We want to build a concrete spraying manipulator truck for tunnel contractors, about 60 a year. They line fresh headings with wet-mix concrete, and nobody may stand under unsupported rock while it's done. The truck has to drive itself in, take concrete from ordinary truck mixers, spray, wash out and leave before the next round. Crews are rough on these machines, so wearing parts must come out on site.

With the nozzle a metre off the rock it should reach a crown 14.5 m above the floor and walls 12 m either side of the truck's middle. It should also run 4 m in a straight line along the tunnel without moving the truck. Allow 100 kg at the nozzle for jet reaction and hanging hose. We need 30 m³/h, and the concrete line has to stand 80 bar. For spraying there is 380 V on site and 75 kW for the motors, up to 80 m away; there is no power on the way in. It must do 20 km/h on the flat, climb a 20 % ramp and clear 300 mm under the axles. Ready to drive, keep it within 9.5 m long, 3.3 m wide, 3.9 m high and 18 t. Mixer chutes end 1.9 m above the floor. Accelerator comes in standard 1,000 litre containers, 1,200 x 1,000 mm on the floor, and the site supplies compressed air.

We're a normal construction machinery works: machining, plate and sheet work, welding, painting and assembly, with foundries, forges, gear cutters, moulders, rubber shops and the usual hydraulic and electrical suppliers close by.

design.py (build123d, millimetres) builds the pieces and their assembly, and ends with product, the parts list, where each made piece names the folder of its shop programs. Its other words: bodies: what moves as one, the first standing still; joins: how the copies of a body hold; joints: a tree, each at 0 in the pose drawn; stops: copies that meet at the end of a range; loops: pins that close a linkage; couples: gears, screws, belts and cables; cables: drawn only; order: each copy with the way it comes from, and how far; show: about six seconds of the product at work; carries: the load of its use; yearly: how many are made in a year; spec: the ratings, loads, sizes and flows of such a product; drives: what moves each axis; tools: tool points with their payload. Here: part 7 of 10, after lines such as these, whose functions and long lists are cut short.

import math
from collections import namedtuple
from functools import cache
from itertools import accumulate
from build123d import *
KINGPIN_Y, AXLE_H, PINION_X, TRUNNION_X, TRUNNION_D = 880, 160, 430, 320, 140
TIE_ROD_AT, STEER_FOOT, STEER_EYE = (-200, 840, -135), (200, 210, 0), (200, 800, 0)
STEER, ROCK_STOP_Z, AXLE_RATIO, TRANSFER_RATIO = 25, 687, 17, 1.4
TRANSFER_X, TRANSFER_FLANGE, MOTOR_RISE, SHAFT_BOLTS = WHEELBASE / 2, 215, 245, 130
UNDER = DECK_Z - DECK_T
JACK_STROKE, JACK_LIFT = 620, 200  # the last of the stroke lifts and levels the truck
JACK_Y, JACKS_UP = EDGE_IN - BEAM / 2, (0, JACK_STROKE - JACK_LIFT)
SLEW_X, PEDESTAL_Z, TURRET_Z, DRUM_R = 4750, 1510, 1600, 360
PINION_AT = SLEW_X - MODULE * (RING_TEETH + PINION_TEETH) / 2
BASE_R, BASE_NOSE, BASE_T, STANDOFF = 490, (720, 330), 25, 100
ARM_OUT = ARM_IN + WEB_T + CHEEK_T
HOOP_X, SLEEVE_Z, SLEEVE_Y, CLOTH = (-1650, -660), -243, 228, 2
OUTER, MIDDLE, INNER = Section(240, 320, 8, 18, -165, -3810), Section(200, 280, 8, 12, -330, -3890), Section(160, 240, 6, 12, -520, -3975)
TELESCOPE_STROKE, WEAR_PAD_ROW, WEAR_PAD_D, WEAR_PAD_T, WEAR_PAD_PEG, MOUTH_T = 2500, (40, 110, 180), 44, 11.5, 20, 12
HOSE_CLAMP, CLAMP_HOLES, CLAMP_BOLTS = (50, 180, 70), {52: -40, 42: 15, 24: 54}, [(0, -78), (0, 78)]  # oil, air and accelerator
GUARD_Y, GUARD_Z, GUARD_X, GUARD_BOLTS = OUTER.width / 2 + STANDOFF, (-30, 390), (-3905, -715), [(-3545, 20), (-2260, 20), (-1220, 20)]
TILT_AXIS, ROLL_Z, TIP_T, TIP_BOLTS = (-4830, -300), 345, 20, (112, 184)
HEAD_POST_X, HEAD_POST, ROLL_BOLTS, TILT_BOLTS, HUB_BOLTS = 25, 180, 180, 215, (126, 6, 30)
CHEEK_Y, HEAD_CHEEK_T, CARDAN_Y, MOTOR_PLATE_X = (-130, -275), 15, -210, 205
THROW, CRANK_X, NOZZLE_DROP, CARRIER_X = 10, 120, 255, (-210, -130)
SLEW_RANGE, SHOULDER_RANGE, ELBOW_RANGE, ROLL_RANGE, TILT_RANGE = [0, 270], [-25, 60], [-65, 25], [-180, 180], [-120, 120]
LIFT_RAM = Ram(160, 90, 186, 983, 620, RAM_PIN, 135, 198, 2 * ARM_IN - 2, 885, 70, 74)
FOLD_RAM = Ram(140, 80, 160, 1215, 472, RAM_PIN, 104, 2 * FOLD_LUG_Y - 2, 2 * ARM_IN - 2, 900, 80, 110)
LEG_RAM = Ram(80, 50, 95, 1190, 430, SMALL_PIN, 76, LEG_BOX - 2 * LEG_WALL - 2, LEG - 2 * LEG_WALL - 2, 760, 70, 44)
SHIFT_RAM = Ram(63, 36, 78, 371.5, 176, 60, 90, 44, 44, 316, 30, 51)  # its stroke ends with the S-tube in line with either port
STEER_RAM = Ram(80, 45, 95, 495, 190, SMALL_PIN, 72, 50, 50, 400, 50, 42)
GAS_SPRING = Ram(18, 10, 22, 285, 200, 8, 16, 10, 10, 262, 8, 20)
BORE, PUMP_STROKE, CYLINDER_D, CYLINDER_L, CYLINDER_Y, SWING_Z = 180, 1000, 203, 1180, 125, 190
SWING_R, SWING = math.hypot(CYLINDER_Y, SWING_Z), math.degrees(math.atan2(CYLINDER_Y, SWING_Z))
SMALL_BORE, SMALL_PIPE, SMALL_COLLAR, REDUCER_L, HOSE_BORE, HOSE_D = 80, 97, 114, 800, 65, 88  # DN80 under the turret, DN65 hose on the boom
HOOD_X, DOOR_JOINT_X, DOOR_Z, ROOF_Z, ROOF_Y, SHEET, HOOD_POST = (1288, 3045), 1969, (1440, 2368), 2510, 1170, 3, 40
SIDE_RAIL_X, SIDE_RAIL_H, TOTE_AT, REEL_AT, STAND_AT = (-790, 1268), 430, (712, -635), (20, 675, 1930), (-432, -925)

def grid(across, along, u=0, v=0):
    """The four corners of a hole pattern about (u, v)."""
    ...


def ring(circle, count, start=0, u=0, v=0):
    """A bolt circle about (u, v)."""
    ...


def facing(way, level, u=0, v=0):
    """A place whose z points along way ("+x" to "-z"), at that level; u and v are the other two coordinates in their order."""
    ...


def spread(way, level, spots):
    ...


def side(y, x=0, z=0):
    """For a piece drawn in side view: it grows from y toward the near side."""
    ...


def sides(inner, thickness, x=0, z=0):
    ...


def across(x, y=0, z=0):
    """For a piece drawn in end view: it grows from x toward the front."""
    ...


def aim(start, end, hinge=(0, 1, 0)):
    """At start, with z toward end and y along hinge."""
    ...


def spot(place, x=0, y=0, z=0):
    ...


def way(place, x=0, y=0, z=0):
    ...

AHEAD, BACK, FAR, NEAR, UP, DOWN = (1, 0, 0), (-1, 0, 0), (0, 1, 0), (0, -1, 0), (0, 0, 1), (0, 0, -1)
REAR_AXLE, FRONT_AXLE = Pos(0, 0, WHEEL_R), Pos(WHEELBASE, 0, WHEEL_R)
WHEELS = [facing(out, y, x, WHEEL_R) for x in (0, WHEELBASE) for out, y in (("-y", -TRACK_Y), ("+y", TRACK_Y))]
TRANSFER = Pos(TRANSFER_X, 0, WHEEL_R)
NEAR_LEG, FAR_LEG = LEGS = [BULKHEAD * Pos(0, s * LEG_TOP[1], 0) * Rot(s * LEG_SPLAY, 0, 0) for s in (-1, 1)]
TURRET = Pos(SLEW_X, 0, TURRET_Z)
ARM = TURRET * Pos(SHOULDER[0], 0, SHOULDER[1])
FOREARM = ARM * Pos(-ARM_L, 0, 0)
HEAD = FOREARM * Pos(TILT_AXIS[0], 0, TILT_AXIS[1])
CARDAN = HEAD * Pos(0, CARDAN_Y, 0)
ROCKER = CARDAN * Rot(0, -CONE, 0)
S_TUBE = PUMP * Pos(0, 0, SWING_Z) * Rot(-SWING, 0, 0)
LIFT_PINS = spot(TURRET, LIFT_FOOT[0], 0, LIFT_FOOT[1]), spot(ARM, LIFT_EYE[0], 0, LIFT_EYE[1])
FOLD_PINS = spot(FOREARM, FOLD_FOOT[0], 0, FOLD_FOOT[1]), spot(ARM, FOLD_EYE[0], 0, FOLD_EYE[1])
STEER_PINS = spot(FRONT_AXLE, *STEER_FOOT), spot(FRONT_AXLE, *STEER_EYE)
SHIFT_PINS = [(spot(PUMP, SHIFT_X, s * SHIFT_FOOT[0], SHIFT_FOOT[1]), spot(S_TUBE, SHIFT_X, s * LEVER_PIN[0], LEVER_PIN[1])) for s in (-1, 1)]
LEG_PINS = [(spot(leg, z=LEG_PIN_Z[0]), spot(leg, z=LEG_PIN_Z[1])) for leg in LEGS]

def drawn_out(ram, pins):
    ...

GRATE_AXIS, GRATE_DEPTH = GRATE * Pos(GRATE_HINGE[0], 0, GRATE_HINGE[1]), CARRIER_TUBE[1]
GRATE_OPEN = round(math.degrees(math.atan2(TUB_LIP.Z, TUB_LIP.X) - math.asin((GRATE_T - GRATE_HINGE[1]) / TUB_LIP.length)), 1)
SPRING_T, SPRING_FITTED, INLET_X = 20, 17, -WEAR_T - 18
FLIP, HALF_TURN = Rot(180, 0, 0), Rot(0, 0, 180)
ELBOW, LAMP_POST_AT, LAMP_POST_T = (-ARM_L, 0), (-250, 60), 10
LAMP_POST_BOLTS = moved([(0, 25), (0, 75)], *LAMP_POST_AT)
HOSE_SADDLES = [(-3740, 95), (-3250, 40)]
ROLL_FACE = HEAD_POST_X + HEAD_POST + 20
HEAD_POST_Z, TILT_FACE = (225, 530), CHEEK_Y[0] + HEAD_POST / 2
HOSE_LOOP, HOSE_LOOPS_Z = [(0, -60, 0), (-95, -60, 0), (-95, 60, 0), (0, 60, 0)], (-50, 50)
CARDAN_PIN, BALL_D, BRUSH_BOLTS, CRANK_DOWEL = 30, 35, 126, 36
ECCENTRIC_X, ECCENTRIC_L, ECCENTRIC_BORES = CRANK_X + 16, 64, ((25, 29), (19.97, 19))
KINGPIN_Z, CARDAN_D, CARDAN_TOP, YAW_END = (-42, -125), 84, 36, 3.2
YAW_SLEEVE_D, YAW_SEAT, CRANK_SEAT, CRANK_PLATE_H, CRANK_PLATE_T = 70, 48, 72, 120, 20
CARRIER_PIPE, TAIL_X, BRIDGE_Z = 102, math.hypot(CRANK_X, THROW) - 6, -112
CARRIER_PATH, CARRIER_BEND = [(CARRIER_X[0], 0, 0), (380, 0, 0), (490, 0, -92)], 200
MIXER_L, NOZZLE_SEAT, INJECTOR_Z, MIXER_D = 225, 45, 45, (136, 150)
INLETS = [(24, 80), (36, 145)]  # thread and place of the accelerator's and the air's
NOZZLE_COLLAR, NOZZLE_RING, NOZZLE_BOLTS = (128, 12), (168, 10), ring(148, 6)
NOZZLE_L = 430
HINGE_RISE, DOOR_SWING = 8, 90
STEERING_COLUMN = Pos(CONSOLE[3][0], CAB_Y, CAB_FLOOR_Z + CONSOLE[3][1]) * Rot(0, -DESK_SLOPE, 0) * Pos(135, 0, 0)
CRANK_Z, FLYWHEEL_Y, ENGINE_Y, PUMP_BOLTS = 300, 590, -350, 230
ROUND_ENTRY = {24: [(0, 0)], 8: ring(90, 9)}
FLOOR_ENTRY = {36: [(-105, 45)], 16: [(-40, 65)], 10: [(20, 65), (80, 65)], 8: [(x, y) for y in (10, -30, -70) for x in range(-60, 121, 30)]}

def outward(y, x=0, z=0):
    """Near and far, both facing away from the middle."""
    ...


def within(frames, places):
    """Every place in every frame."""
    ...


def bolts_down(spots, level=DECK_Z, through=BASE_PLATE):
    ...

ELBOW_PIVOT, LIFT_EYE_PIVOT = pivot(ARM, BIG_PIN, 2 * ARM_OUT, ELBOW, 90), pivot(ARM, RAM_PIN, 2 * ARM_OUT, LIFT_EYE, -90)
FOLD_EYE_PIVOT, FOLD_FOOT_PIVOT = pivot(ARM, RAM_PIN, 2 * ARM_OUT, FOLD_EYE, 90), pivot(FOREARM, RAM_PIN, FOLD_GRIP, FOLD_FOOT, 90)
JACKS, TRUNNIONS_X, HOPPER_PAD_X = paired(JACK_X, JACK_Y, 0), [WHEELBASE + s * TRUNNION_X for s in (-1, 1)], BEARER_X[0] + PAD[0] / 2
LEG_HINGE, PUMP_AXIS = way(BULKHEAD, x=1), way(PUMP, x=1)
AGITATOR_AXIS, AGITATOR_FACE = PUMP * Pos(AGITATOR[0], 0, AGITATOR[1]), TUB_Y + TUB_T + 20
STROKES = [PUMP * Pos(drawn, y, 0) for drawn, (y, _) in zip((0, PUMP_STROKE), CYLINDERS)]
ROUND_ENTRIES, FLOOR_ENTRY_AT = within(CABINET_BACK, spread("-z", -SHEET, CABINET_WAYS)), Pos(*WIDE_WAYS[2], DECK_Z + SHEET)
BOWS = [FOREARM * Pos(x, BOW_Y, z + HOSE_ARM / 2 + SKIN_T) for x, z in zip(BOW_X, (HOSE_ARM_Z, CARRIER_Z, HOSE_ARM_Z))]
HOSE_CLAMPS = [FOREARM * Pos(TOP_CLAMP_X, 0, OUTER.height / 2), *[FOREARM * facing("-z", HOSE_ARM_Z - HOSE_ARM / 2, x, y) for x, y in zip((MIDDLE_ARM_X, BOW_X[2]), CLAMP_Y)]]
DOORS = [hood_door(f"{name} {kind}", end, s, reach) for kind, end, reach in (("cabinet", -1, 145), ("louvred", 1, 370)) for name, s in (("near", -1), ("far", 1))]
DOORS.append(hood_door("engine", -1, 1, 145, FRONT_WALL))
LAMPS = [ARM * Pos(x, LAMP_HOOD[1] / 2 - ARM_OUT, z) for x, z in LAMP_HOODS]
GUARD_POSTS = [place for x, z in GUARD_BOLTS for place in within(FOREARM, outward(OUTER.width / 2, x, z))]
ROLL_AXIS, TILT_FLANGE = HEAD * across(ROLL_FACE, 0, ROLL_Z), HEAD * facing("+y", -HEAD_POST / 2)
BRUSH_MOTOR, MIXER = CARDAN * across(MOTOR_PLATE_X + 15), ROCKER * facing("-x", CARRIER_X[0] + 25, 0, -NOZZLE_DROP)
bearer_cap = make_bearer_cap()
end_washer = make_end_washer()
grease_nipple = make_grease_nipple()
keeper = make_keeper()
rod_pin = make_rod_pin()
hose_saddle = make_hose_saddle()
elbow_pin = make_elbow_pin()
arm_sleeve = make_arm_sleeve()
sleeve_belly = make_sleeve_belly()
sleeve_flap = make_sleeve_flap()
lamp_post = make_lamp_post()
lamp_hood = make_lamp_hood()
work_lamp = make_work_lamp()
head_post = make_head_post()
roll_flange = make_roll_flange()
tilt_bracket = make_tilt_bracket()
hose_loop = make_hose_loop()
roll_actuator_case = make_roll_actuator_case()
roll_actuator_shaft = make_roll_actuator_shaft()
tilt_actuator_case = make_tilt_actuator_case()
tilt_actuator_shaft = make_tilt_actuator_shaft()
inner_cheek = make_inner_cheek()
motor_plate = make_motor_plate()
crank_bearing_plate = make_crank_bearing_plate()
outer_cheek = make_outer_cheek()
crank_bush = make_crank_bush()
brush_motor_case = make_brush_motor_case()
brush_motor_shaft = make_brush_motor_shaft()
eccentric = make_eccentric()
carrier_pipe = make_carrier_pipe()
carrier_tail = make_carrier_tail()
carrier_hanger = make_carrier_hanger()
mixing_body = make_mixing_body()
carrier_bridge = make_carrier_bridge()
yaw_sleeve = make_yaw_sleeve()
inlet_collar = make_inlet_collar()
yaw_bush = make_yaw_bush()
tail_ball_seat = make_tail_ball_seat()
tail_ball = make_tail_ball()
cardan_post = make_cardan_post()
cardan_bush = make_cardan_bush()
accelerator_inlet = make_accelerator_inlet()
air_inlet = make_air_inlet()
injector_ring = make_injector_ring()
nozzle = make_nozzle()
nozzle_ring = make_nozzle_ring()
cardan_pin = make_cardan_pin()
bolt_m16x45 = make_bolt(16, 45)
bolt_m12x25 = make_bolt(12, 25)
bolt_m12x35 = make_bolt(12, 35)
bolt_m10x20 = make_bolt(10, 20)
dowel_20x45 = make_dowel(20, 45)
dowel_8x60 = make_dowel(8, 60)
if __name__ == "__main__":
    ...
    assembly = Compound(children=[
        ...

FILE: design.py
        *[place * hose_saddle for place in within(FOREARM, [facing("+x", x, -GUARD_Y - SHEET, z) * HALF_TURN for x, z in HOSE_SADDLES])],  # Hose saddle
        *[place * bolt_m10x20 for place in within(GUARD_POSTS, Pos(0, 0, STANDOFF + SHEET))],  # Bolt M10x20
        ELBOW_PIVOT.pin * elbow_pin,  # Elbow pin-1
        FOLD_EYE_PIVOT.pin * rod_pin,  # Rod pin-2
        *[place * keeper for place in [ELBOW_PIVOT.keeper, FOLD_EYE_PIVOT.keeper]],  # Keeper
        *[place * bolt_m12x25 for place in ELBOW_PIVOT.bolts + FOLD_EYE_PIVOT.bolts],  # Bolt M12x25
        ARM * arm_sleeve,  # Arm sleeve-1
        ARM * Pos(0, 0, SLEEVE_Z + 0.2 - CLOTH) * sleeve_belly,  # Sleeve belly-1
        *[place * sleeve_flap for place in within(ARM, sides(SLEEVE_Y, CLOTH))],  # Sleeve flap
        ARM * side(-ARM_OUT, *LAMP_POST_AT) * lamp_post,  # Lamp post-1
        *[place * lamp_hood for place in within(LAMPS, across(0))],  # Lamp hood
        *[place * work_lamp for place in within(LAMPS, Pos(0, 0, -SHEET))],  # Work lamp
        *[place * bolt_m10x20 for place in LAMPS],  # Bolt M10x20
        *[place * bolt_m10x20 for place in within(ARM, spread("-y", -ARM_OUT - LAMP_POST_T, LAMP_POST_BOLTS))],  # Bolt M10x20
        HEAD * Pos(HEAD_POST_X + HEAD_POST / 2, 0, HEAD_POST_Z[0]) * head_post,  # Head post-1
        HEAD * Pos(HEAD_POST_X + HEAD_POST / 2, 0, HEAD_POST_Z[1]) * bearer_cap,  # Bearer cap-9
        ROLL_AXIS * Pos(0, 0, -20) * roll_flange,  # Roll flange-1
        HEAD * side(-HEAD_POST / 2) * tilt_bracket,  # Tilt bracket-1
        *[place * hose_loop for place in [HEAD * Pos(HEAD_POST_X, 0, ROLL_Z + z) for z in HOSE_LOOPS_Z]],  # Hose loop
        HEAD * Pos(ROLL_FACE, 0, ROLL_Z) * roll_actuator_case,  # Roll actuator case-1
        ROLL_AXIS * roll_actuator_shaft,  # Roll actuator shaft-1
        *[place * bolt_m12x35 for place in within(ROLL_AXIS, bolts_down(ring(ROLL_BOLTS, 8, 22.5), 0, 18))],  # Bolt M12x35
        TILT_FLANGE * tilt_actuator_case,  # Tilt actuator case-1
        TILT_FLANGE * tilt_actuator_shaft,  # Tilt actuator shaft-1
        *[place * bolt_m12x35 for place in within(TILT_FLANGE, bolts_down(ring(TILT_BOLTS, 8, 22.5), 0, 18))],  # Bolt M12x35
        HEAD * side(CHEEK_Y[0]) * inner_cheek,  # Inner cheek-1
        CARDAN * across(MOTOR_PLATE_X) * motor_plate,  # Motor plate-1
        CARDAN * across(ECCENTRIC_X + 5) * crank_bearing_plate,  # Crank bearing plate-1
        HEAD * side(CHEEK_Y[1]) * outer_cheek,  # Outer cheek-1
        CARDAN * facing("-x", ECCENTRIC_X + 5) * crank_bush,  # Crank bush-1
        *[place * bolt_m12x35 for place in within(HEAD, spread("-y", CHEEK_Y[0] - HEAD_CHEEK_T, ring(*HUB_BOLTS)))],  # Bolt M12x35
        BRUSH_MOTOR * brush_motor_case,  # Brush motor case-1
        BRUSH_MOTOR * brush_motor_shaft,  # Brush motor shaft-1
        *[place * bolt_m12x35 for place in within(BRUSH_MOTOR, bolts_down(ring(BRUSH_BOLTS, 4, 45), 0, 18))],  # Bolt M12x35
        CARDAN * across(ECCENTRIC_X) * eccentric,  # Eccentric-1
        CARDAN * facing("-x", ECCENTRIC_X + ECCENTRIC_BORES[1][1] - 1, 0, THROW) * dowel_20x45,  # Dowel 20x45-1
        BRUSH_MOTOR * facing("-x", 30, 0, -CRANK_DOWEL) * dowel_8x60,  # Dowel 8x60-1
        ROCKER * Pos(0, 0, -NOZZLE_DROP) * carrier_pipe,  # Carrier pipe-1
        ROCKER * across(TAIL_X) * carrier_tail,  # Carrier tail-1
        ROCKER * across(CARRIER_X[1]) * carrier_hanger,  # Carrier hanger-1
        MIXER * mixing_body,  # Mixing body-1
        ROCKER * Pos(0, 0, BRIDGE_Z) * carrier_bridge,  # Carrier bridge-1
        ROCKER * Pos(0, 0, KINGPIN_Z[1] + YAW_END) * Rot(0, 0, 90) * yaw_sleeve,  # Yaw sleeve-1
        ROCKER * Pos(0, 0, -NOZZLE_DROP) * aim(CARRIER_PATH[2], CARRIER_PATH[1]) * inlet_collar,  # Inlet collar-1
        *[place * yaw_bush for place in within(ROCKER, [Pos(0, 0, KINGPIN_Z[0] - YAW_END), facing("-z", KINGPIN_Z[1] + YAW_END)])],  # Yaw bush
        ROCKER * across(TAIL_X + 6) * tail_ball_seat,  # Tail ball seat-1
        CARDAN * across(CRANK_X, 0, THROW) * tail_ball,  # Tail ball-1
        ROCKER * cardan_post,  # Cardan post-1
        *[place * cardan_bush for place in within(CARDAN, outward(CARDAN_D / 2))],  # Cardan bush
        ROCKER * facing("-z", KINGPIN_Z[1]) * end_washer,  # End washer-11
        CARDAN * Pos(ECCENTRIC_X + 5 + CRANK_PLATE_T / 2, 0, CRANK_PLATE_H / 2) * grease_nipple,  # Grease nipple-6
        ROCKER * facing("-x", -YAW_SLEEVE_D / 2, 0, sum(KINGPIN_Z) / 2) * grease_nipple,  # Grease nipple-7
        ROCKER * Pos(0, 0, CARDAN_TOP) * grease_nipple,  # Grease nipple-8
        ROCKER * facing("-z", KINGPIN_Z[1] - 8) * bolt_m12x25,  # Bolt M12x25-29
        MIXER * side(-MIXER_D[0] / 2, 0, INLETS[0][1]) * accelerator_inlet,  # Accelerator inlet-1
        MIXER * side(-MIXER_D[1] / 2, 0, INLETS[1][1]) * air_inlet,  # Air inlet-1
        MIXER * Pos(0, 0, INJECTOR_Z) * injector_ring,  # Injector ring-1
        MIXER * Pos(0, 0, MIXER_L) * nozzle,  # Nozzle-1
        MIXER * Pos(0, 0, MIXER_L) * nozzle_ring,  # Nozzle ring-1
        *[place * bolt_m10x20 for place in within(MIXER, bolts_down(NOZZLE_BOLTS, MIXER_L, NOZZLE_RING[1]))],  # Bolt M10x20
        HEAD * facing("+y", CHEEK_Y[1] - HEAD_CHEEK_T) * cardan_pin,  # Cardan pin-1
        *[place * bolt_m16x45 for place in within(FOREARM, spread("-x", INNER.tip - TIP_T - 22, grid(*TIP_BOLTS)))],  # Bolt M16x45
    ])


# ---------------------------------------------------------------- The product
S355, S235, DC01, WEAR, ALLOY, C45, BRONZE = "structural steel S355", "mild steel S235", "steel DC01", "wear steel 450 HB", "alloy steel 42CrMo4", "steel C45", "phosphor bronze"
GREY, BLUE, WHITE, DARK, SILVER = "#8e9092 paint", "#1b82b4 paint", "#e6e7e9 paint", "#35373b paint", "#c9ccd0 paint"
COARSE = {6: 1, 10: 1.5, 12: 1.75, 16: 2, 20: 2.5, 24: 3, 36: 4}


def made(folder, material, finish, **more):
    return {"folder": folder, "material": material, "finish": finish, **more}


def bought(name, material, finish, grams, threads=None):
    return {"bought": name, "material": material, "finish": finish, "grams": grams, **({"threads": threads} if threads else {})}


def xyz(point):
    return list(point.position if isinstance(point, Location) else point)


def tapped(d, axis, ends, at=(0, 0), pitch=None, male=False):
    """Threads between two levels on an axis, at one spot or a list of them."""
    return [{"male": male, "d": d, "pitch": pitch or COARSE[d], "from": xyz(facing("+" + axis, ends[0], u, v)), "to": xyz(facing("+" + axis, ends[1], u, v))} for u, v in (at if isinstance(at, list) else [at])]


def studs(d, axis, ends, at=(0, 0), pitch=None):
    return tapped(d, axis, ends, at, pitch, male=True)


def pump_flange(face, height):
    return tapped(16, "y", (face, face - 30), ring(PUMP_BOLTS, 4, 45, 0, height))


def copies(text):
    """The names in a list such as "Rail-1..2, Fascia-1"."""
    names = []
    for entry in text.split(", "):
        name, _, numbers = entry.rpartition("-")
        first, _, last = numbers.partition("..")
        names += [f"{name}-{k}" for k in range(int(first), int(last or first) + 1)] if numbers else [entry]
    return names


def join(kind, host, others):
    return [[other, host, kind] for other in copies(others)]


def put(text, *moves):
    """A step of the order; moves are (direction, length), from the place outward."""
    step = {"put": [text] if text.startswith("@") else copies(text)}
    if len(moves) > 1:
        return {**step, "path": [xyz(Vector(direction) * length) for direction, length in moves]}
    return {**step, "from": xyz(moves[0][0]), "travel": moves[0][1]} if moves else step


def hinge(name, on, moves, at, axis, limits=None, **more):
    return {"name": name, "type": "hinge", "on": on, "moves": moves, "at": xyz(at), "axis": xyz(axis), **({"range": limits} if limits else {}), **more}


def slide(name, on, moves, at, axis, limits=None, **more):
    return {**hinge(name, on, moves, at, axis, limits, **more), "type": "slide"}


def cylinder(name, on, ram, pins, axis):
    """A cylinder swings on its foot pin, and its rod slides in it."""
    out = drawn_out(ram, pins)
    return [hinge(f"{name} foot", on, f"{name} barrel", pins[0], axis), slide(f"{name} stroke", f"{name} barrel", f"{name} rod", pins[0], (pins[1] - pins[0]).normalized(), [round(-out, 1), round(ram.stroke - out, 1)])]


def loop(bodies, at, axis):
    return {"between": bodies, "at": xyz(at), "axis": xyz(axis)}


def drive(joint, by, rated, peak, speed, brake=True):
    return {"joint": joint, "by": copies(by), "rated": rated, "peak": peak, "speed": speed, "brake": brake}


def geared(follows, driver, ratio, between, unit=True):
    return {"follows": follows, "drive": driver, "ratio": ratio, "between": copies(between), **({"unit": True} if unit else {})}


def pose(seconds, boom, stroke, swing, **more):
    slew, shoulder, elbow, telescopes, roll, tilt, brush = boom
    axes = {"slew": slew, "shoulder": shoulder, "elbow": elbow, "first telescope": telescopes, "second telescope": telescopes, "head roll": roll, "head tilt": tilt, "brush": brush}
    pump = {"near piston": stroke, "far piston": -stroke, "S-tube": swing, "agitator": brush / 3}
    return {"move": {**axes, **pump, "near leg": 100, "far leg": 100, "far jack": -JACKS_UP[1]}, "seconds": seconds, **more}


SIDES = ("near", "far")
LEG_RANGE = [-round(drawn_out(LEG_RAM, LEG_PINS[0])), LEG_RAM.stroke - round(drawn_out(LEG_RAM, LEG_PINS[0]))]
JOINTS = [
    hinge("slew", "frame", "turret", TURRET, UP, SLEW_RANGE, after={"shoulder": 30}),
    hinge("shoulder", "turret", "main arm", ARM, FAR, SHOULDER_RANGE),
    hinge("elbow", "main arm", "forearm", FOREARM, FAR, ELBOW_RANGE),
    slide("first telescope", "forearm", "middle boom", FOREARM, BACK, [0, TELESCOPE_STROKE]),
    slide("second telescope", "middle boom", "inner boom", FOREARM, BACK, [0, TELESCOPE_STROKE]),
    hinge("head roll", "inner boom", "wrist", ROLL_AXIS, BACK, ROLL_RANGE),
    hinge("head tilt", "wrist", "head", HEAD, FAR, TILT_RANGE),
    hinge("brush", "head", "eccentric", CARDAN, BACK),
    hinge("nozzle pitch", "head", "cardan", CARDAN, FAR),
    hinge("nozzle yaw", "cardan", "nozzle", CARDAN, way(ROCKER, z=1)),
    hinge("slew pinion", "frame", "slew pinion", (PINION_AT, 0, TURRET_Z), UP),
    hinge("slew motor", "frame", "slew motor", (PINION_AT, 0, UNDER - 300), UP),
    *cylinder("lift", "turret", LIFT_RAM, LIFT_PINS, FAR),
    *cylinder("fold", "forearm", FOLD_RAM, FOLD_PINS, FAR),
    hinge("S-tube", "frame", "S-tube", S_TUBE, PUMP_AXIS, [0, round(2 * SWING, 1)]),
    *[joint for s, pins in zip(SIDES, SHIFT_PINS) for joint in cylinder(f"{s} shift", "frame", SHIFT_RAM, pins, PUMP_AXIS)],
    *[slide(f"{s} piston", "frame", f"{s} piston", place, PUMP_AXIS, limits) for s, place, limits in zip(SIDES, STROKES, ([0, PUMP_STROKE], [-PUMP_STROKE, 0]))],
    hinge("agitator", "frame", "agitator", AGITATOR_AXIS, FAR),
    hinge("grate", "frame", "grate", GRATE_AXIS, NEAR, [0, GRATE_OPEN], holds_by="hand", after={"shoulder": 30}),
    *[slide(f"{s} jack", "frame", f"{s} jack", place, UP, [-up - JACK_LIFT, JACKS_UP[1] - up]) for s, place, up in zip(SIDES, JACKS, JACKS_UP)],
    *[slide(f"{s} leg", "frame", f"{s} leg", place, way(place, z=-1), LEG_RANGE) for s, place in zip(SIDES, LEGS)],
    hinge("drive line", "frame", "drive line", TRANSFER, AHEAD),
    hinge("travel motor", "frame", "travel motor", spot(TRANSFER, z=MOTOR_RISE), AHEAD),
    hinge("axle rock", "frame", "front axle", FRONT_AXLE, AHEAD, [-6, 6], holds_by="load"),
    hinge("steering", "front axle", "far knuckle", spot(FRONT_AXLE, y=KINGPIN_Y), UP, [-STEER, STEER]),
    hinge("near kingpin", "front axle", "near knuckle", spot(FRONT_AXLE, y=-KINGPIN_Y), UP),
    hinge("tie rod", "far knuckle", "tie rod", spot(FRONT_AXLE, *TIE_ROD_AT), UP),
    *cylinder("steering", "front axle", STEER_RAM, STEER_PINS, UP),
    *[hinge(f"{s} half shaft", "front axle", f"{s} half shaft", FRONT_AXLE, FAR) for s in SIDES],
    *[hinge(f"{s} rear wheel", "frame", f"{s} rear wheel", place, FAR) for s, place in zip(SIDES, WHEELS[:2])],
    *[hinge(f"{s} front wheel", f"{s} knuckle", f"{s} front wheel", place, FAR) for s, place in zip(SIDES, WHEELS[2:])],
    hinge("reel", "frame", "reel", REEL_AT, FAR),
    hinge("steering wheel", "frame", "steering wheel", STEERING_COLUMN, way(STEERING_COLUMN, z=1), holds_by="hand"),
    *[hinge(door.name, "frame", door.name, spot(door.hinges[0], z=HINGE_RISE), way(door.place, x=-1), [0, DOOR_SWING], holds_by=[f"Gas spring tube-{k}", f"Gas spring rod-{k}"]) for k, door in enumerate(DOORS, 1)],
    *[joint for door in DOORS for joint in cylinder(f"{door.name} strut", door.name, GAS_SPRING, door.pins, door.axis)],
]
END_STOPS = {
    "first telescope": "Telescope stage-1, Telescope rod-1", "second telescope": "Telescope barrel-1, Telescope stage-1",
    "S-tube": "Shift cylinder rod-1, Shift cylinder barrel-1",
    "near piston": "Drive cylinder rod-1, Drive cylinder barrel-1", "far piston": "Drive cylinder rod-2, Drive cylinder barrel-2",
    "near jack": "Rear jack ram-1, Rear jack barrel-1", "far jack": "Rear jack ram-2, Rear jack barrel-2",
    "near leg": "Leg cylinder rod-1, Leg cylinder barrel-1", "far leg": "Leg cylinder rod-2, Leg cylinder barrel-2",
}

# Concrete runs from the S-tube to the swivel, and from the boom's hose through the nozzle
FLOWS = [
    {"of": "concrete", "bar": 80, "in": xyz(spot(S_TUBE, INLET_X, 0, -SWING_R)), "out": xyz(spot(TURRET, z=115)), "bore": 65},
    {"of": "concrete", "bar": 7, "in": xyz(spot(ROCKER, 470, 0, -75 - NOZZLE_DROP)), "out": xyz(spot(MIXER, z=MIXER_L + NOZZLE_L - 15)), "bore": 45},
]

HOSE, CABLE, FLUID, EARTH = "black rubber", "#1e1e20 rubber", "#1f6fb0 rubber", "#8aa82c rubber"


def cable(d, finish, leaving, arriving, *route):
    """A hose or cable through points, and straight through sleeves; a name says which body carries the points after it."""
    stops = []
    for entry in route:
        if isinstance(entry, str):
            body = entry
        elif isinstance(entry, Location):
            stops += [(body, spot(entry, z=z), way(entry, z=1)) for z in (-12, 12)]
        else:
            stops.append((body, Vector(entry), None))
    legs = [b[1] - a[1] for a, b in zip(stops, stops[1:])]
    headings = [Vector(leaving), *[a.normalized() * b.length + b.normalized() * a.length for a, b in zip(legs, legs[1:])], Vector(arriving)]
    return {"d": d, "finish": finish, "through": [[body, xyz(point), xyz((heading if held is None else held).normalized())] for (body, point, held), heading in zip(stops, headings)]}


def sleeves(seal, entry, turn=Pos()):
    return [seal * Pos(at) * turn for spots in entry.values() for at in spots]


REAR_SLEEVES, FRONT_SLEEVES = [sleeves(seal, ROUND_ENTRY) for seal in ROUND_ENTRIES]
FLOOR_SLEEVES = sleeves(FLOOR_ENTRY_AT, FLOOR_ENTRY, FLIP)
BOW_WAYS = [[bow * Pos(x, 0, HOSE_D / 2 + 0.5) * Rot(0, -90, 0) for x in (38, -38)] for bow in BOWS]
OIL_WAYS, AIR_WAYS, ACCELERATOR_WAYS = [[clamp * Pos(0, y, HOSE_CLAMP[2] / 2) * Rot(0, -90, 0) for clamp in HOSE_CLAMPS] for y in CLAMP_HOLES.values()]


# Supply rails; all cables have two cores or more, and those for 380 V an earth core
#   380 V, 142 A: reel (4 x 70 mm2) > slip rings > isolator in the junction box > 160 A breaker with earth leakage and phase relay >
#     starters > main motor (45 kW, 85 A, 4 x 25 mm2 throughout) and boom motor (30 kW, 57 A, 4 x 16 mm2 throughout),
#     and by a short tap of 4 x 10 mm2 > 6 A branch breaker > the 24 V power supply
#   24 V, 40 A: power supply, or alternator and batteries (50 A fuse) when driving > 2 x 6 mm2 > the fuse and relay block, which feeds all else:
#     controller with radio receiver and dash panel (20 A, 2.5 mm2), vibrator (15 A, 2.5 mm2), work lamps (7.5 A), remote's charger (3 A, 0.75 mm2),
#     and three ways to the safety relay in one cable
#   24 V, switched by the safety relay: the controller's valve outputs (15 A, 2.5 mm2), the valve driver board (7.5 A, 1 mm2),
#     and, with the relay's own supply, both starters' coils and the engine's fuel stop valve (5 A, 0.75 mm2)
# Outputs
#   Controller, 32 proportional outputs of 2 A, each proof against a short, 28 in use: slew, shoulder, elbow, telescope, roll, tilt and brush sections
#     of the boom valve bank (14, in one 25-core cable), S-tube to either side and agitator forward and reverse (4, through the manifold's terminal box),
#     main pump's swash plate, travel pump forward and reverse, travel motor, two gears, parking brake valve, dosing and wash sections,
#     the work lamps' relay; relay outputs: cooler fan 10 A, grease pump, beacon, horn, head and tail lamps
#   Valve driver board, 1 A each: pump forward, pump reverse, accumulator dump, air valve, the vibrator's relay
#   At each stroke switch the controller throws the S-tube and turns the pistons round; to pump back, it turns the pistons alone once
#   The slew and parking brakes are sprung on and let off by oil; counterbalance valves hold the boom's cylinders, the telescope and the head
# Inputs
#   Controller: both stroke switches, flow meter, dosing pump's speed, filter and temperature switch, fuel level, travel pedal, engine (CAN),
#     radio receiver (CAN), dash panel (CAN: start key, parking brake, gear, lamps, beacon, horn, display; the key's wake-up has a core of its own),
#     and the reel's temperature switch, which stops the motors if too much of the cable is left on the drum
#   Interlock: the boom's valves open only while the pressure switches of all four outriggers are closed, else only to draw in and stow;
#     either limit switch in the turret's base, on spare cores of the boom valves' cable, shuts the slew section toward its own end of the range;
#     the truck drives only while the switch in the boom rest is closed, and the horn sounds if a leg is lifted while it is open
#   Safety relay: the stop buttons on desk, rail, valve stand and hopper, and the remote's; it drops the starters, the engine and all valves,
#     the travel pump returns to neutral, the parking brake sets and the accumulator dumps. On its second circuit the grate's switch
#     drops pump, S-tube, agitator and vibrator and dumps the accumulator as soon as the grate is lifted
# Oil for boom, outriggers and reel comes through the auxiliary valve block from the boom pump, or without mains from the diesel's second gear pump
# Earth: the reel's earth core ends at the breaker, and has a lead and a bolt of its own to the cabinet and to the frame
# Air comes from the site, through the coupling on the receiver
CABLES = [
    # Concrete, DN65, from the swivel to the nozzle. It is held on the bow of each section and slides nowhere: a loop between each two bows
    # gives that telescope its stroke, a sag behind the portal is for the elbow, and a last loop for the head
    cable(88, HOSE, UP, (-0.82, 0, 0.58), "turret", (4750, 0, 1730), (4868, 58, 2349), (4976, 68, 2465), (5084, 76, 2580), (5164, 82, 2733), (5171, 76, 2918),
          "main arm", (5003, 72, 3140), (4896, 74, 3182), (4781, 78, 3199), (4523, 88, 3172), (4201, 76, 3171), (3570, 80, 3175), (3257, 73, 3169), (2900, 75, 3173),
          (2651, 64, 3195), "forearm", (2401, 61, 3210), (2165, 174, 3176), (1983, 292, 2996), (1794, 317, 2726), (1450, 309, 2570), (1134, 310, 2664), (866, 312, 2883),
          BOW_WAYS[0][0], BOW_WAYS[0][1], (189, 307, 2845), (109, 303, 2633), (152, 299, 2384), (418, 292, 1875), (377, 285, 1637), (37, 276, 1432), (-297, 281, 1661),
          (-329, 285, 1881), (-61, 294, 2405), (-31, 298, 2578), (-87, 305, 2787), "middle boom", BOW_WAYS[1][0], BOW_WAYS[1][1], (-773, 299, 2786), (-826, 283, 2568),
          (-792, 274, 2413), (-483, 285, 1927), (-480, 301, 1728), (-830, 332, 1426), (-1224, 298, 1680), (-1241, 278, 1899), (-892, 269, 2448), (-864, 278, 2580),
          (-912, 297, 2802), "inner boom", BOW_WAYS[2][0], BOW_WAYS[2][1], (-1520, 308, 2906), (-1653, 297, 2698), (-1600, 328, 2427), (-1392, 377, 2263),
          (-1137, 408, 2206), (-839, 287, 2122), (-757, 158, 2041), (-762, 6, 1934), (-852, -110, 1854), (-1013, -203, 1836), (-1168, -251, 1897), (-1313, -266, 2021),
          "nozzle", (-1633, -210, 2350)),  # Concrete hose
    # The head's oil lines share a sheath; air and accelerator each run through in one hose, past the oil valves. All three sag behind the
    # portal for the elbow, are held in the clamp of each section and hang in a loop between each two clamps
    cable(52, HOSE, (-0.82, 0, 0.57), (-0.3, 0.94, 0.15), "turret", (5240, -24, 2565), (5140, -20, 2711), (5112, -14, 2883), (5062, -12, 3058), "main arm",
          (4919, -12, 3177), (4598, -12, 3163), (3195, -12, 3155), (2849, -8, 3160), (2640, -12, 3180), "forearm", (2400, -15, 3190), (2128, -17, 3164),
          (1861, 25, 3195), (1637, 142, 3114), (1468, 153, 2917), (1240, 166, 2808), (1027, 178, 2931), (892, 144, 3109), (613, 8, 3188), (350, -40, 3150), OIL_WAYS[0],
          (-130, -76, 3160), (-400, -166, 3071), (-570, -172, 2830), (-540, -205, 2450), (-441, -205, 1990), (-478, -205, 1598), (-679, -215, 1482), (-893, -230, 1610),
          (-917, -249, 1950), (-812, -298, 2348), (-800, -328, 2620), (-960, -330, 2800), "middle boom", OIL_WAYS[1], (-1348, -330, 2763), (-1428, -331, 2517),
          (-1318, -331, 2238), (-1295, -332, 1937), (-1160, -302, 1774), (-1034, -309, 1747), (-878, -324, 1830), (-828, -280, 2162), (-910, -181, 2479),
          (-960, -173, 2685), (-1084, -179, 2801), "inner boom", OIL_WAYS[2], (-1473, -220, 2863), (-1525, -225, 2895), (-1593, -207, 2947), (-1675, -94, 3010)),  # Head bundle
    cable(42, HOSE, FAR, (-0.08, 0.0, 1.0), "frame", (1855, -1070, 890), (1854, -801, 1046), (1874, -721, 1064), (2392, -536, 949), (2623, -349, 948), (2806, -317, 965),
          (4400, -257, 1092), (4554, -223, 1139), (4630, -96, 1424), "turret", (4737, -63, 1902), (4983, -39, 2398), (5080, -48, 2647), (5109, -69, 2898),
          (5041, -77, 3078), "main arm", (4902, -81, 3202), (4581, -58, 3177), (4238, -62, 3178), (3248, -60, 3179), (2850, -71, 3176), (2640, -65, 3180), "forearm",
          (2400, -65, 3185), (2130, -50, 3200), (1895, 79, 3242), (1689, 181, 3115), (1503, 176, 2888), (1250, 175, 2740), (1000, 175, 2890), (820, 168, 3120),
          (580, 55, 3150), (330, 15, 3150), AIR_WAYS[0], (-272, -57, 3159), (-520, -167, 3072), (-654, -172, 2830), (-576, -262, 2450), (-440, -262, 1990),
          (-473, -262, 1598), (-683, -278, 1482), (-858, -264, 1618), (-894, -293, 1951), (-808, -363, 2355), (-801, -381, 2620), (-960, -385, 2800), "middle boom",
          AIR_WAYS[1], (-1399, -385, 2763), (-1448, -384, 2517), (-1343, -390, 2171), (-1302, -396, 1937), (-1097, -405, 1790), (-899, -381, 1938), (-912, -281, 2209),
          (-920, -227, 2476), (-928, -224, 2690), (-1070, -220, 2822), "inner boom", AIR_WAYS[2], (-1462, -238, 2761), (-1539, -298, 2538), (-1600, -340, 2230),
          (-1800, -310, 2020), "nozzle", (-2310, -220, 1975), (-2447, -210, 2249)),  # Air to the nozzle
    cable(24, HOSE, UP, (-0.08, 0.0, 1.0), "frame", (1650, -1205, 810), (1677, -1202, 927), (1630, -1170, 1119), (1991, -1008, 1129), (2549, -670, 1035),
          (2868, -467, 938), (3051, -319, 945), (3569, -251, 990), (4450, -169, 1080), (4560, -120, 1140), (4633, -38, 1377), "turret", (4679, 42, 1761),
          (4797, 34, 2340), (4997, 2, 2522), (5133, 18, 2702), (5147, 3, 2919), (5080, 0, 3130), "main arm", (4900, -5, 3230), (4580, -5, 3205), (4238, -5, 3200),
          (3248, -5, 3197), (2828, -11, 3216), (2640, -10, 3220), "forearm", (2400, -5, 3232), (2130, 5, 3215), (1930, 115, 3240), (1725, 185, 3100), (1540, 180, 2870),
          (1250, 180, 2695), (960, 180, 2870), (770, 178, 3110), (560, 94, 3140), (320, 60, 3148), ACCELERATOR_WAYS[0], (-364, -22, 3142), (-609, -171, 3076),
          (-717, -172, 2830), (-603, -305, 2450), (-440, -305, 1990), (-480, -305, 1600), (-680, -313, 1481), (-892, -347, 1610), (-934, -363, 1951), (-810, -403, 2350),
          (-801, -421, 2620), (-941, -423, 2788), "middle boom", ACCELERATOR_WAYS[1], (-1428, -425, 2757), (-1431, -426, 2517), (-1344, -429, 2170), (-1302, -434, 1938),
          (-1110, -439, 1792), (-908, -414, 1941), (-922, -318, 2201), (-931, -268, 2479), (-921, -266, 2694), (-1062, -260, 2800), "inner boom", ACCELERATOR_WAYS[2],
          (-1435, -265, 2790), (-1478, -296, 2563), (-1521, -129, 2301), (-1750, -110, 2100), (-2195, -200, 2040), "nozzle", (-2383, -210, 2261)),  # Accelerator to the nozzle
    # Head
    cable(31, HOSE, NEAR, (-0.3, 0.85, 0.43), "inner boom", (-1495, -94, 3000), (-1540, -425, 2490), (-1505, -440, 2265), (-1540, -440, 2155), (-1635, -440, 2095),
          (-1740, -440, 2120), (-1835, -410, 2325), "head", (-1850, -305, 2520), (-1862, -258, 2550)),  # Brush motor
    cable(22, HOSE, FAR, BACK, "inner boom", (-1675, 94, 3010), (-1725, 290, 2560), (-1734, 257, 2487), (-1745, 230, 2460), (-1760, 190, 2445), (-1775, 155, 2450),
          (-1811, 102, 2497), "wrist", (-1850, 75, 2565), (-2020, 60, 2655)),  # Tilt actuator
    # Boom cylinders and lamps
    cable(20, HOSE, (-0.82, 0, 0.57), AHEAD, "turret", (5240, -72, 2565), (5055, -60, 3100), "main arm", (4985, -60, 3145), (4610, -60, 3140), (3345, -60, 3135),
          (3025, -60, 3136), (2763, -100, 3153), (2637, -105, 3177), "forearm", (2480, -105, 3195), (2350, -112, 3214), (2227, -144, 3206), (2173, -170, 3141),
          (2185, -174, 3071), (2260, -177, 3035)),  # Fold cylinder
    cable(24, HOSE, BACK, BACK, "forearm", (2260, -177, 2965), (1940, -150, 2710), "fold barrel", (1520, -100, 2668)),  # Holding valve to fold cylinder
    cable(26, HOSE, (-0.82, 0, 0.57), BACK, "turret", (5240, -120, 2565), (5125, -100, 2935), (5065, -100, 3080), "main arm", (4515, -100, 3140), (3670, -100, 3140),
          (3265, -106, 3154), (3097, -197, 3115), (3024, -206, 3010), (2975, -202, 2974), (2840, -200, 2999), (2757, -195, 3101), (2720, -163, 3140), "forearm",
          (2648, -82, 3141), (2556, -34, 3077), (2490, -35, 3060)),  # Telescope
    cable(26, HOSE, (-0.82, 0, 0.57), FAR, "turret", (5240, -168, 2565), (4960, -160, 2540), "lift barrel", (4700, -180, 2450), (4324, -45, 2360)),  # Lift cylinder
    cable(8, CABLE, BACK, BACK, "turret", (5300, -168, 2650), "main arm", (4950, -130, 3150), (4830, -130, 3160), (4675, -105, 3387)),  # Upper work lamp
    cable(8, CABLE, DOWN, BACK, "main arm", (4660, -105, 3349), (4510, -105, 3272)),  # Lower work lamp
    # Through the slewing ring
    cable(31, HOSE, AHEAD, AHEAD, "frame", (1560, -652, 1250), (2005, -610, 1215), (2220, -615, 1160), (2370, -606, 1004), (2403, -583, 958), (2427, -547, 926),
          (2445, -495, 910), (2458, -444, 912), (2481, -391, 930), (2562, -329, 960), (2914, -306, 1023), (4462, -290, 1123), (4481, -289, 1126), (4848, -50, 1578),
          "turret", (4983, 52, 1913), (4986, 71, 2043), (5171, 261, 2808), (5418, 328, 2621), (5316, 328, 2380), (5071, 61, 2333), (5245, -110, 2395)),  # Boom supply
    cable(30, HOSE, NEAR, AHEAD, "frame", (1950, 820, 1580), (1963, 748, 1562), (2195, 726, 1348), (2225, 740, 1333), (2317, 755, 1312), (2611, 627, 1175),
          (2882, 547, 953), (3148, 330, 949), (3203, 315, 965), (3526, 298, 987), (3631, 289, 1005), (3997, 279, 1021), (4218, 279, 1029), (4359, 264, 1076),
          (4574, 213, 1163), (4678, 149, 1338), (4800, 86, 1446), "turret", (4904, 2, 1795), (4947, -31, 1868), (4991, -74, 2127), (5049, -74, 2492), (5143, -72, 2519),
          (5216, -72, 2511), (5240, -72, 2510)),  # Boom return
    cable(20, HOSE, FAR, AHEAD, "frame", (4225, 90, 1070), (4250, 160, 1080), (4550, 110, 1150), "turret", (4680, 80, 1620), (4760, 70, 1780), (4850, 10, 1850),
          (4930, -70, 2160), (5010, -110, 2470), (5240, -120, 2510)),  # Slew motor
    # Oil: tank, pumps and cooler
    cable(68, HOSE, UP, (-0.6, -0.8, 0), "frame", (1955, 700, 1208), (1920, 640, 1490), (1775, 425, 1625)),  # Main pump suction
    cable(60, HOSE, AHEAD, DOWN, "frame", (2055, 900, 1710), (2178, 911, 1674), (2260, 935, 1588), (2295, 969, 1462), (2292, 994, 1340), (2300, 1000, 1208)),  # Return
    cable(60, HOSE, UP, AHEAD, "frame", (2135, 700, 1208), (2171, 650, 1461), (2216, 651, 1574), (2307, 659, 1666), (2430, 665, 1700)),  # Travel pump suction
    cable(62, HOSE, NEAR, NEAR, "frame", (1650, 260, 833), (1735, -60, 895), (1640, -705, 860)),  # Boom pump suction
    cable(24, HOSE, FAR, BACK, "frame", (2520, 730, 1700), (2510, 782, 1687), (2484, 816, 1654), (2424, 816, 1583), (2363, 757, 1523), (1906, 444, 1456),
          (1920, -225, 1430), (1943, -643, 1396), (1876, -653, 1248), (1560, -655, 1310)),  # Diesel's pump to valve block
    cable(22, HOSE, UP, FAR, "frame", (1480, -790, 935), (1505, -847, 1275), (1510, -755, 1320)),  # Gear pump to valve block
    cable(31, HOSE, UP, BACK, "frame", (1640, -790, 945), (1642, -781, 1000), (1655, -767, 1046), (1675, -752, 1102), (1679, -739, 1160), (1657, -728, 1218),
          (1617, -722, 1255), (1560, -720, 1270)),  # Boom pump to valve block
    cable(38, HOSE, FAR, FAR, "frame", (1600, 570, 1625), (1520, 925, 1470)),  # Main pump to manifold
    cable(38, HOSE, AHEAD, AHEAD, "frame", (1745, 1090, 1490), (2165, 1170, 1500)),  # Manifold to cooler
    cable(32, HOSE, BACK, AHEAD, "frame", (2165, 1170, 2080), (1690, 960, 1820), (1845, 900, 1710)),  # Cooler to filter
    cable(33, HOSE, BACK, NEAR, "frame", (2380, 470, 1700), (2160, 220, 1330), (2170, 230, 1290), (2475, 110, 800)),  # Travel forward
    cable(33, HOSE, BACK, FAR, "frame", (2405, 470, 1765), (2205, 20, 1495), (2160, -210, 1310), (2290, -265, 1150), (2475, -110, 800)),  # Travel reverse
    # Oil: concrete pump
    cable(36, HOSE, NEAR, (-1.0, 0, -0.05), "frame", (1680, 925, 1470), (1975, 170, 1365), (1595, 5, 1150), (1274, -125, 971)),  # Near drive cylinder
    cable(36, HOSE, NEAR, (-1.0, 0, -0.05), "frame", (1600, 955, 1550), (1880, 420, 1495), (1990, 145, 1400), (1950, 90, 1305), (1635, 115, 1170), (1440, 120, 1050),
          (1274, 125, 971)),  # Far drive cylinder
    cable(26, HOSE, (-0.05, 0, 1.0), (0.05, 0, -1.0), "frame", (192, -125, 995), (180, 0, 1120), (192, 125, 995)),  # Rod sides of the drive cylinders
    cable(22, HOSE, BACK, AHEAD, "frame", (1455, 1000, 1440), (1433, 432, 1440), (1852, -73, 1437), (1882, -631, 1421), (1923, -907, 1305), (1892, -943, 1280),
          (1870, -1055, 1181), (1960, -1090, 1135)),  # Accumulator
    cable(21, HOSE, BACK, (-1.0, 0, -0.05), "frame", (1455, 1050, 1530), (1384, 1018, 1514), (1365, 959, 1485), (1521, 858, 1423), (1600, 864, 1426), (1918, 762, 1374),
          (1909, 738, 1288), (1628, 710, 1230), (1176, 681, 1202), (978, 612, 1132), (771, 580, 1054), (698, 560, 983), (470, 350, 946), (279, 221, 980),
          (250, 216, 985), (90, 109, 1065), (44, 64, 1073), (-304, -238, 1082), (-1083, -318, 1121), (-1093, -353, 1143), (-1109, -379, 1160), (-1137, -401, 1172),
          "near shift barrel", (-1177, -410, 1176)),  # Near shift cylinder
    cable(21, HOSE, BACK, (-1.0, 0, -0.05), "frame", (1455, 1100, 1530), (1376, 1063, 1506), (1364, 1037, 1492), (1530, 842, 1446), (1709, 756, 1443), (1933, 740, 1384),
          (1910, 785, 1236), (1658, 779, 1231), (1359, 784, 1243), (665, 610, 1067), (83, 597, 1002), (-300, 549, 950), (-376, 540, 941), (-693, 326, 967),
          (-1081, 320, 1094), (-1088, 344, 1121), (-1093, 360, 1137), (-1102, 376, 1151), (-1127, 397, 1168), "far shift barrel", (-1176, 410, 1176)),  # Far shift cylinder

    cable(17, HOSE, AHEAD, (0.05, 0, -1.0), "frame", (1745, 1000, 1430), (1910, 798, 1423), (1931, 786, 1382), (1901, 805, 1272), (1624, 821, 1239), (969, 757, 1190),
          (838, 715, 1098), (387, 665, 1003), (-237, 525, 919), (-612, 353, 923), (-922, 291, 923), (-1160, 355, 1045), (-1372, 549, 1055), (-1607, 564, 1092),
          (-1672, 596, 1218), (-1749, 615, 1303), (-1796, 618, 1301), (-1833, 618, 1269), (-1840, 619, 1232)),  # Agitator motor
    # Oil: outriggers, reel, auxiliaries, steering and brakes
    cable(26, HOSE, BACK, UP, "frame", (1300, -690, 1270), (940, -795, 1225), (570, -825, 1252), (76, -808, 1267), (47, -807, 1257), (-384, -758, 1353),
          (-337, -870, 1830)),  # Outrigger supply
    cable(14, HOSE, DOWN, BACK, "frame", (-532, -865, 1830), (-540, -850, 1560), (-470, -770, 1380), (-770, -1070, 1290), (-880, -1144, 1075)),  # Near jack
    cable(16, HOSE, DOWN, (0.17, -0.21, -0.96), "frame", (-427, -860, 1830), (-417, -776, 1572), (-402, -720, 1378), (-120, -655, 1314), (42, -566, 1009),
          (174, -483, 922), (228, -344, 964), (681, -308, 999), (1141, -300, 1165), (1213, -301, 1156), (1852, -289, 1142), (2635, -213, 1049), (4103, -211, 1045),
          (4782, -305, 1045), (4891, -277, 1036), (4965, -300, 970), (4985, -400, 925), (4990, -750, 900), (5102, -955, 826), (5209, -1076, 746)),  # Near leg
    cable(12, "steel", (-0.17, 0.21, 0.96), (0.17, -0.21, -0.96), "frame", (5174, -1074, 750), (5030, -850, 1195), (5025, -850, 1390), (5035, -875, 1525),
          (4930, -890, 1595), (4889, -905, 1509)),  # Near lock valve to cylinder, a steel pipe
    cable(14, HOSE, DOWN, BACK, "frame", (-497, -865, 1830), (-470, -796, 1485), (-401, -583, 1232), (-412, -558, 988), (-528, -174, 994), (-551, 261, 979),
          (-587, 371, 897), (-600, 437, 900), (-855, 680, 1118), (-880, 1144, 1075)),  # Far jack
    cable(15, HOSE, DOWN, (-0.17, -0.21, 0.96), "frame", (-387, -860, 1830), (-417, -750, 1606), (-425, -734, 1576), (-395, -683, 1347), (-322, -598, 1275),
          (-271, -580, 1059), (-155, -531, 952), (-91, -347, 952), (140, -317, 966), (261, -278, 990), (490, -187, 1007), (606, -106, 1019), (948, -45, 1019),
          (1049, 3, 1021), (1279, 50, 1026), (1477, 186, 1104), (1557, 225, 1112), (2236, 292, 1119), (2905, 302, 1120), (4134, 299, 1121), (4692, 298, 1119),
          (4758, 297, 1111), (4870, 280, 1060), (4965, 300, 975), (4985, 400, 925), (4999, 784, 885), (5062, 900, 747), (5166, 1025, 597), (5216, 1086, 702)),  # Far leg
    cable(12, "steel", (-0.17, -0.21, 0.96), (0.17, 0.21, -0.96), "frame", (5174, 1074, 750), (5050, 960, 1285), (5035, 945, 1355), (5035, 930, 1495), (4960, 900, 1600),
          (4900, 895, 1575), (4889, 905, 1509)),  # Far lock valve to cylinder, a steel pipe
    cable(20, HOSE, DOWN, AHEAD, "frame", (-462, -862, 1830), (-470, -355, 1430), (-470, 225, 1430), (-550, 740, 1430), (-178, 1025, 1588), (-171, 1019, 1783),
          (-175, 1041, 1840), (-159, 1066, 1890), (-80, 1090, 1930)),  # Reel motor in
    cable(20, HOSE, DOWN, AHEAD, "frame", (-357, -862, 1830), (-490, -400, 1430), (-510, 175, 1430), (-560, 715, 1445), (-158, 1041, 1556), (-146, 1031, 1761),
          (-162, 1033, 1819), (-157, 1036, 1875), (-127, 1039, 1914), (-80, 1040, 1930)),  # Reel motor out
    cable(18, HOSE, NEAR, DOWN, "frame", (1340, -755, 1260), (1344, -792, 1251), (1350, -808, 1239), (1357, -820, 1223), (1370, -831, 1196), (1384, -835, 1165),
          (1430, -940, 985)),  # Dosing motor
    cable(18, HOSE, NEAR, DOWN, "frame", (1420, -755, 1260), (1447, -815, 1270), (1508, -843, 1295), (1529, -842, 1298), (1547, -838, 1300), (1583, -829, 1305),
          (2228, -1060, 1002), (2258, -1074, 999), (2290, -1087, 985), (2311, -1096, 961), (2320, -1100, 925)),  # Water pump motor
    cable(16, HOSE, AHEAD, (-0.91, 0, -0.41), "frame", (2610, 665, 1700), (2690, 643, 1498), (2260, 686, 1457), (2195, 739, 1399), (2595, 831, 1258), (2837, 872, 1332),
          (3178, 937, 1257), (3659, 1010, 1336), (3935, 1010, 1315), (4210, 1000, 1335), (3952, 918, 1910), (3925, 877, 2194), (3975, 829, 2332), (4092, 916, 2385),
          (4075, 982, 2368), (4022, 1000, 2347)),  # Steering supply
    cable(18, HOSE, FAR, BACK, "frame", (3987, 1038, 2331), (3975, 1101, 2308), (3979, 1131, 2259), (4072, 1133, 2192), (4196, 1082, 2178), (4245, 970, 1360),
          (4515, 500, 865), "steering barrel", (4415, 315, 695), (4287, 300, 555)),  # Steering cylinder
    cable(14, HOSE, UP, AHEAD, "frame", (2520, 385, 1850), (2550, 408, 1911), (2663, 503, 1869), (2760, 880, 1430)),  # Parking brake supply
    cable(14, HOSE, NEAR, DOWN, "frame", (2800, 845, 1430), (2765, 787, 1430), (2692, 772, 1430), (2130, 790, 1430), (1915, 725, 1265), (1094, 637, 1238),
          (680, 582, 1049), (25, 586, 900), (-136, 596, 736), (-200, 690, 590)),  # Parking brake
    cable(12, HOSE, NEAR, BACK, "frame", (3987, 962, 2331), (4170, 870, 2215), (4204, 915, 2176), (4344, 1066, 1841), (4373, 1110, 1812), (4368, 1145, 1790),
          (4353, 1159, 1780), (4325, 1167, 1775)),  # Brake supply
    cable(12, HOSE, AHEAD, DOWN, "frame", (4325, 1148, 1750), (4356, 1145, 1760), (4373, 1131, 1787), (4370, 1114, 1812), (4346, 1088, 1836), (4218, 966, 1345),
          (4140, 560, 980), (4080, 340, 890), "front axle", (4040, 250, 635)),  # Front brakes
    cable(12, HOSE, AHEAD, DOWN, "frame", (4325, 1186, 1750), (4380, 1159, 1780), (4377, 1117, 1811), (4304, 1037, 1763), (4310, 1025, 1470), (4125, 980, 1310),
          (3770, 970, 1320), (3430, 950, 1270), (3320, 930, 1250), (2930, 890, 1250), (1760, 860, 1210), (1000, 830, 1190), (610, 690, 1050), (330, 480, 940),
          (160, 320, 920), (100, 270, 760), (0, 200, 635)),  # Rear brakes
    # Fuel and coolant
    cable(14, HOSE, NEAR, AHEAD, "frame", (1105, 220, 1450), (1130, 166, 1456), (1329, 226, 1461), (1335, 230, 1457), (1596, 220, 1471), (1967, 184, 1460),
          (2119, 172, 1506), (2240, -113, 1841), (2320, -150, 1880)),  # Fuel
    cable(40, HOSE, AHEAD, NEAR, "frame", (2650, -650, 2140), (2905, -1095, 2240)),  # Coolant to the radiator
    cable(40, HOSE, FAR, BACK, "frame", (2905, -1095, 1490), (2910, -1010, 1500), (2790, -590, 1720), (2720, -580, 1730)),  # Coolant to the engine
    # Accelerator, air and water
    cable(30, FLUID, BACK, AHEAD, "frame", (231, -745, 1605), (165, -750, 1584), (116, -768, 1511), (132, -798, 1400), (157, -814, 1355), (176, -826, 1336),
          (378, -892, 1287), (413, -901, 1282), (493, -920, 1263), (530, -930, 1237), (581, -947, 1158), (650, -971, 1020), (695, -984, 925), (840, -1012, 687),
          (865, -1017, 683), (1042, -1055, 795), (1158, -1077, 899), (1189, -1079, 908), (1220, -1080, 910)),  # Tote to dosing pump
    cable(24, FLUID, (0.6, 0, 0.8), DOWN, "frame", (1556, -1080, 1078), (1567, -1111, 1189), (1523, -1144, 1225), (1316, -1201, 1072), (1247, -1203, 939),
          (1210, -1205, 810)),  # Dosing pump to meter
    cable(36, HOSE, BACK, NEAR, "frame", (2670, -790, 1120), (2230, -860, 1175), (1855, -1080, 1020)),  # Receiver to regulator
    cable(26, HOSE, DOWN, BACK, "frame", (3350, -900, 1333), (3075, -1130, 725)),  # Water tank to strainer
    cable(24, HOSE, BACK, BACK, "frame", (2610, -1130, 725), (2415, -1100, 830)),  # Strainer to water pump
    cable(19, FLUID, NEAR, (-1.0, 0, -0.05), "frame", (2190, -1185, 770), (2195, -1270, 830), (2170, -1260, 960), (1830, -1250, 1020), (1450, -1250, 1060),
          (1380, -1225, 1150), (1320, -1130, 1225), (1085, -770, 1175), (1045, -590, 1000), (1045, -565, 975), (980, -415, 955), (610, -250, 1015), (410, -180, 1030),
          (330, -135, 1030), (81, 0, 1009)),  # Wash water
    # 380 V
    cable(45, CABLE, AHEAD, NEAR, "frame", (120, 1075, 1930), (210, 1071, 1903), (271, 1063, 1834), (291, 1057, 1740), (271, 1061, 1643), (251, 1074, 1587),
          (239, 1102, 1482), (253, 1109, 1425), (276, 1104, 1374), (534, 766, 1177), (527, 516, 941), (542, 438, 922), (627, 128, 1053), (702, -179, 1034),
          (771, -471, 908), (857, -718, 1067), (860, -875, 1120)),  # Reel to junction box
    cable(36, CABLE, NEAR, BACK, "frame", (1442, -993, 2100), (1440, -1056, 2084), (1435, -1103, 2042), (1426, -1131, 1974), (1418, -1135, 1902), FLOOR_SLEEVES[0],
          (1421, -1044, 1294), (1368, -1040, 1248), (1292, -1030, 1228), (1224, -1014, 1231), (1098, -950, 1228), (1028, -940, 1220)),  # Breaker to junction box
    cable(24, CABLE, NEAR, FAR, "frame", (1450, -993, 2152), (1457, -1049, 2152), (1485, -1093, 2151), (1518, -1115, 2150), (1556, -1121, 2149), (1594, -1111, 2147),
          (1625, -1083, 2146), (1640, -1033, 2145)),  # Breaker to main starter
    cable(22, CABLE, NEAR, FAR, "frame", (1502, -993, 2098), (1570, -1109, 2129), (1691, -1135, 2161), (1760, -1033, 2145)),  # Breaker to boom starter
    cable(16, CABLE, NEAR, FAR, "frame", (1503, -993, 2152), (1725, -1105, 2195), (1855, -978, 2135)),  # Breaker to branch breaker
    cable(24, CABLE, NEAR, FAR, "frame", (1635, -1033, 2105), (1640, -1087, 2088), (1648, -1119, 2049), (1668, -1121, 1949), (1665, -1039, 1826), (1563, -1051, 1637),
          REAR_SLEEVES[0], (1370, -650, 1695), (1640, -320, 1880)),  # Main motor
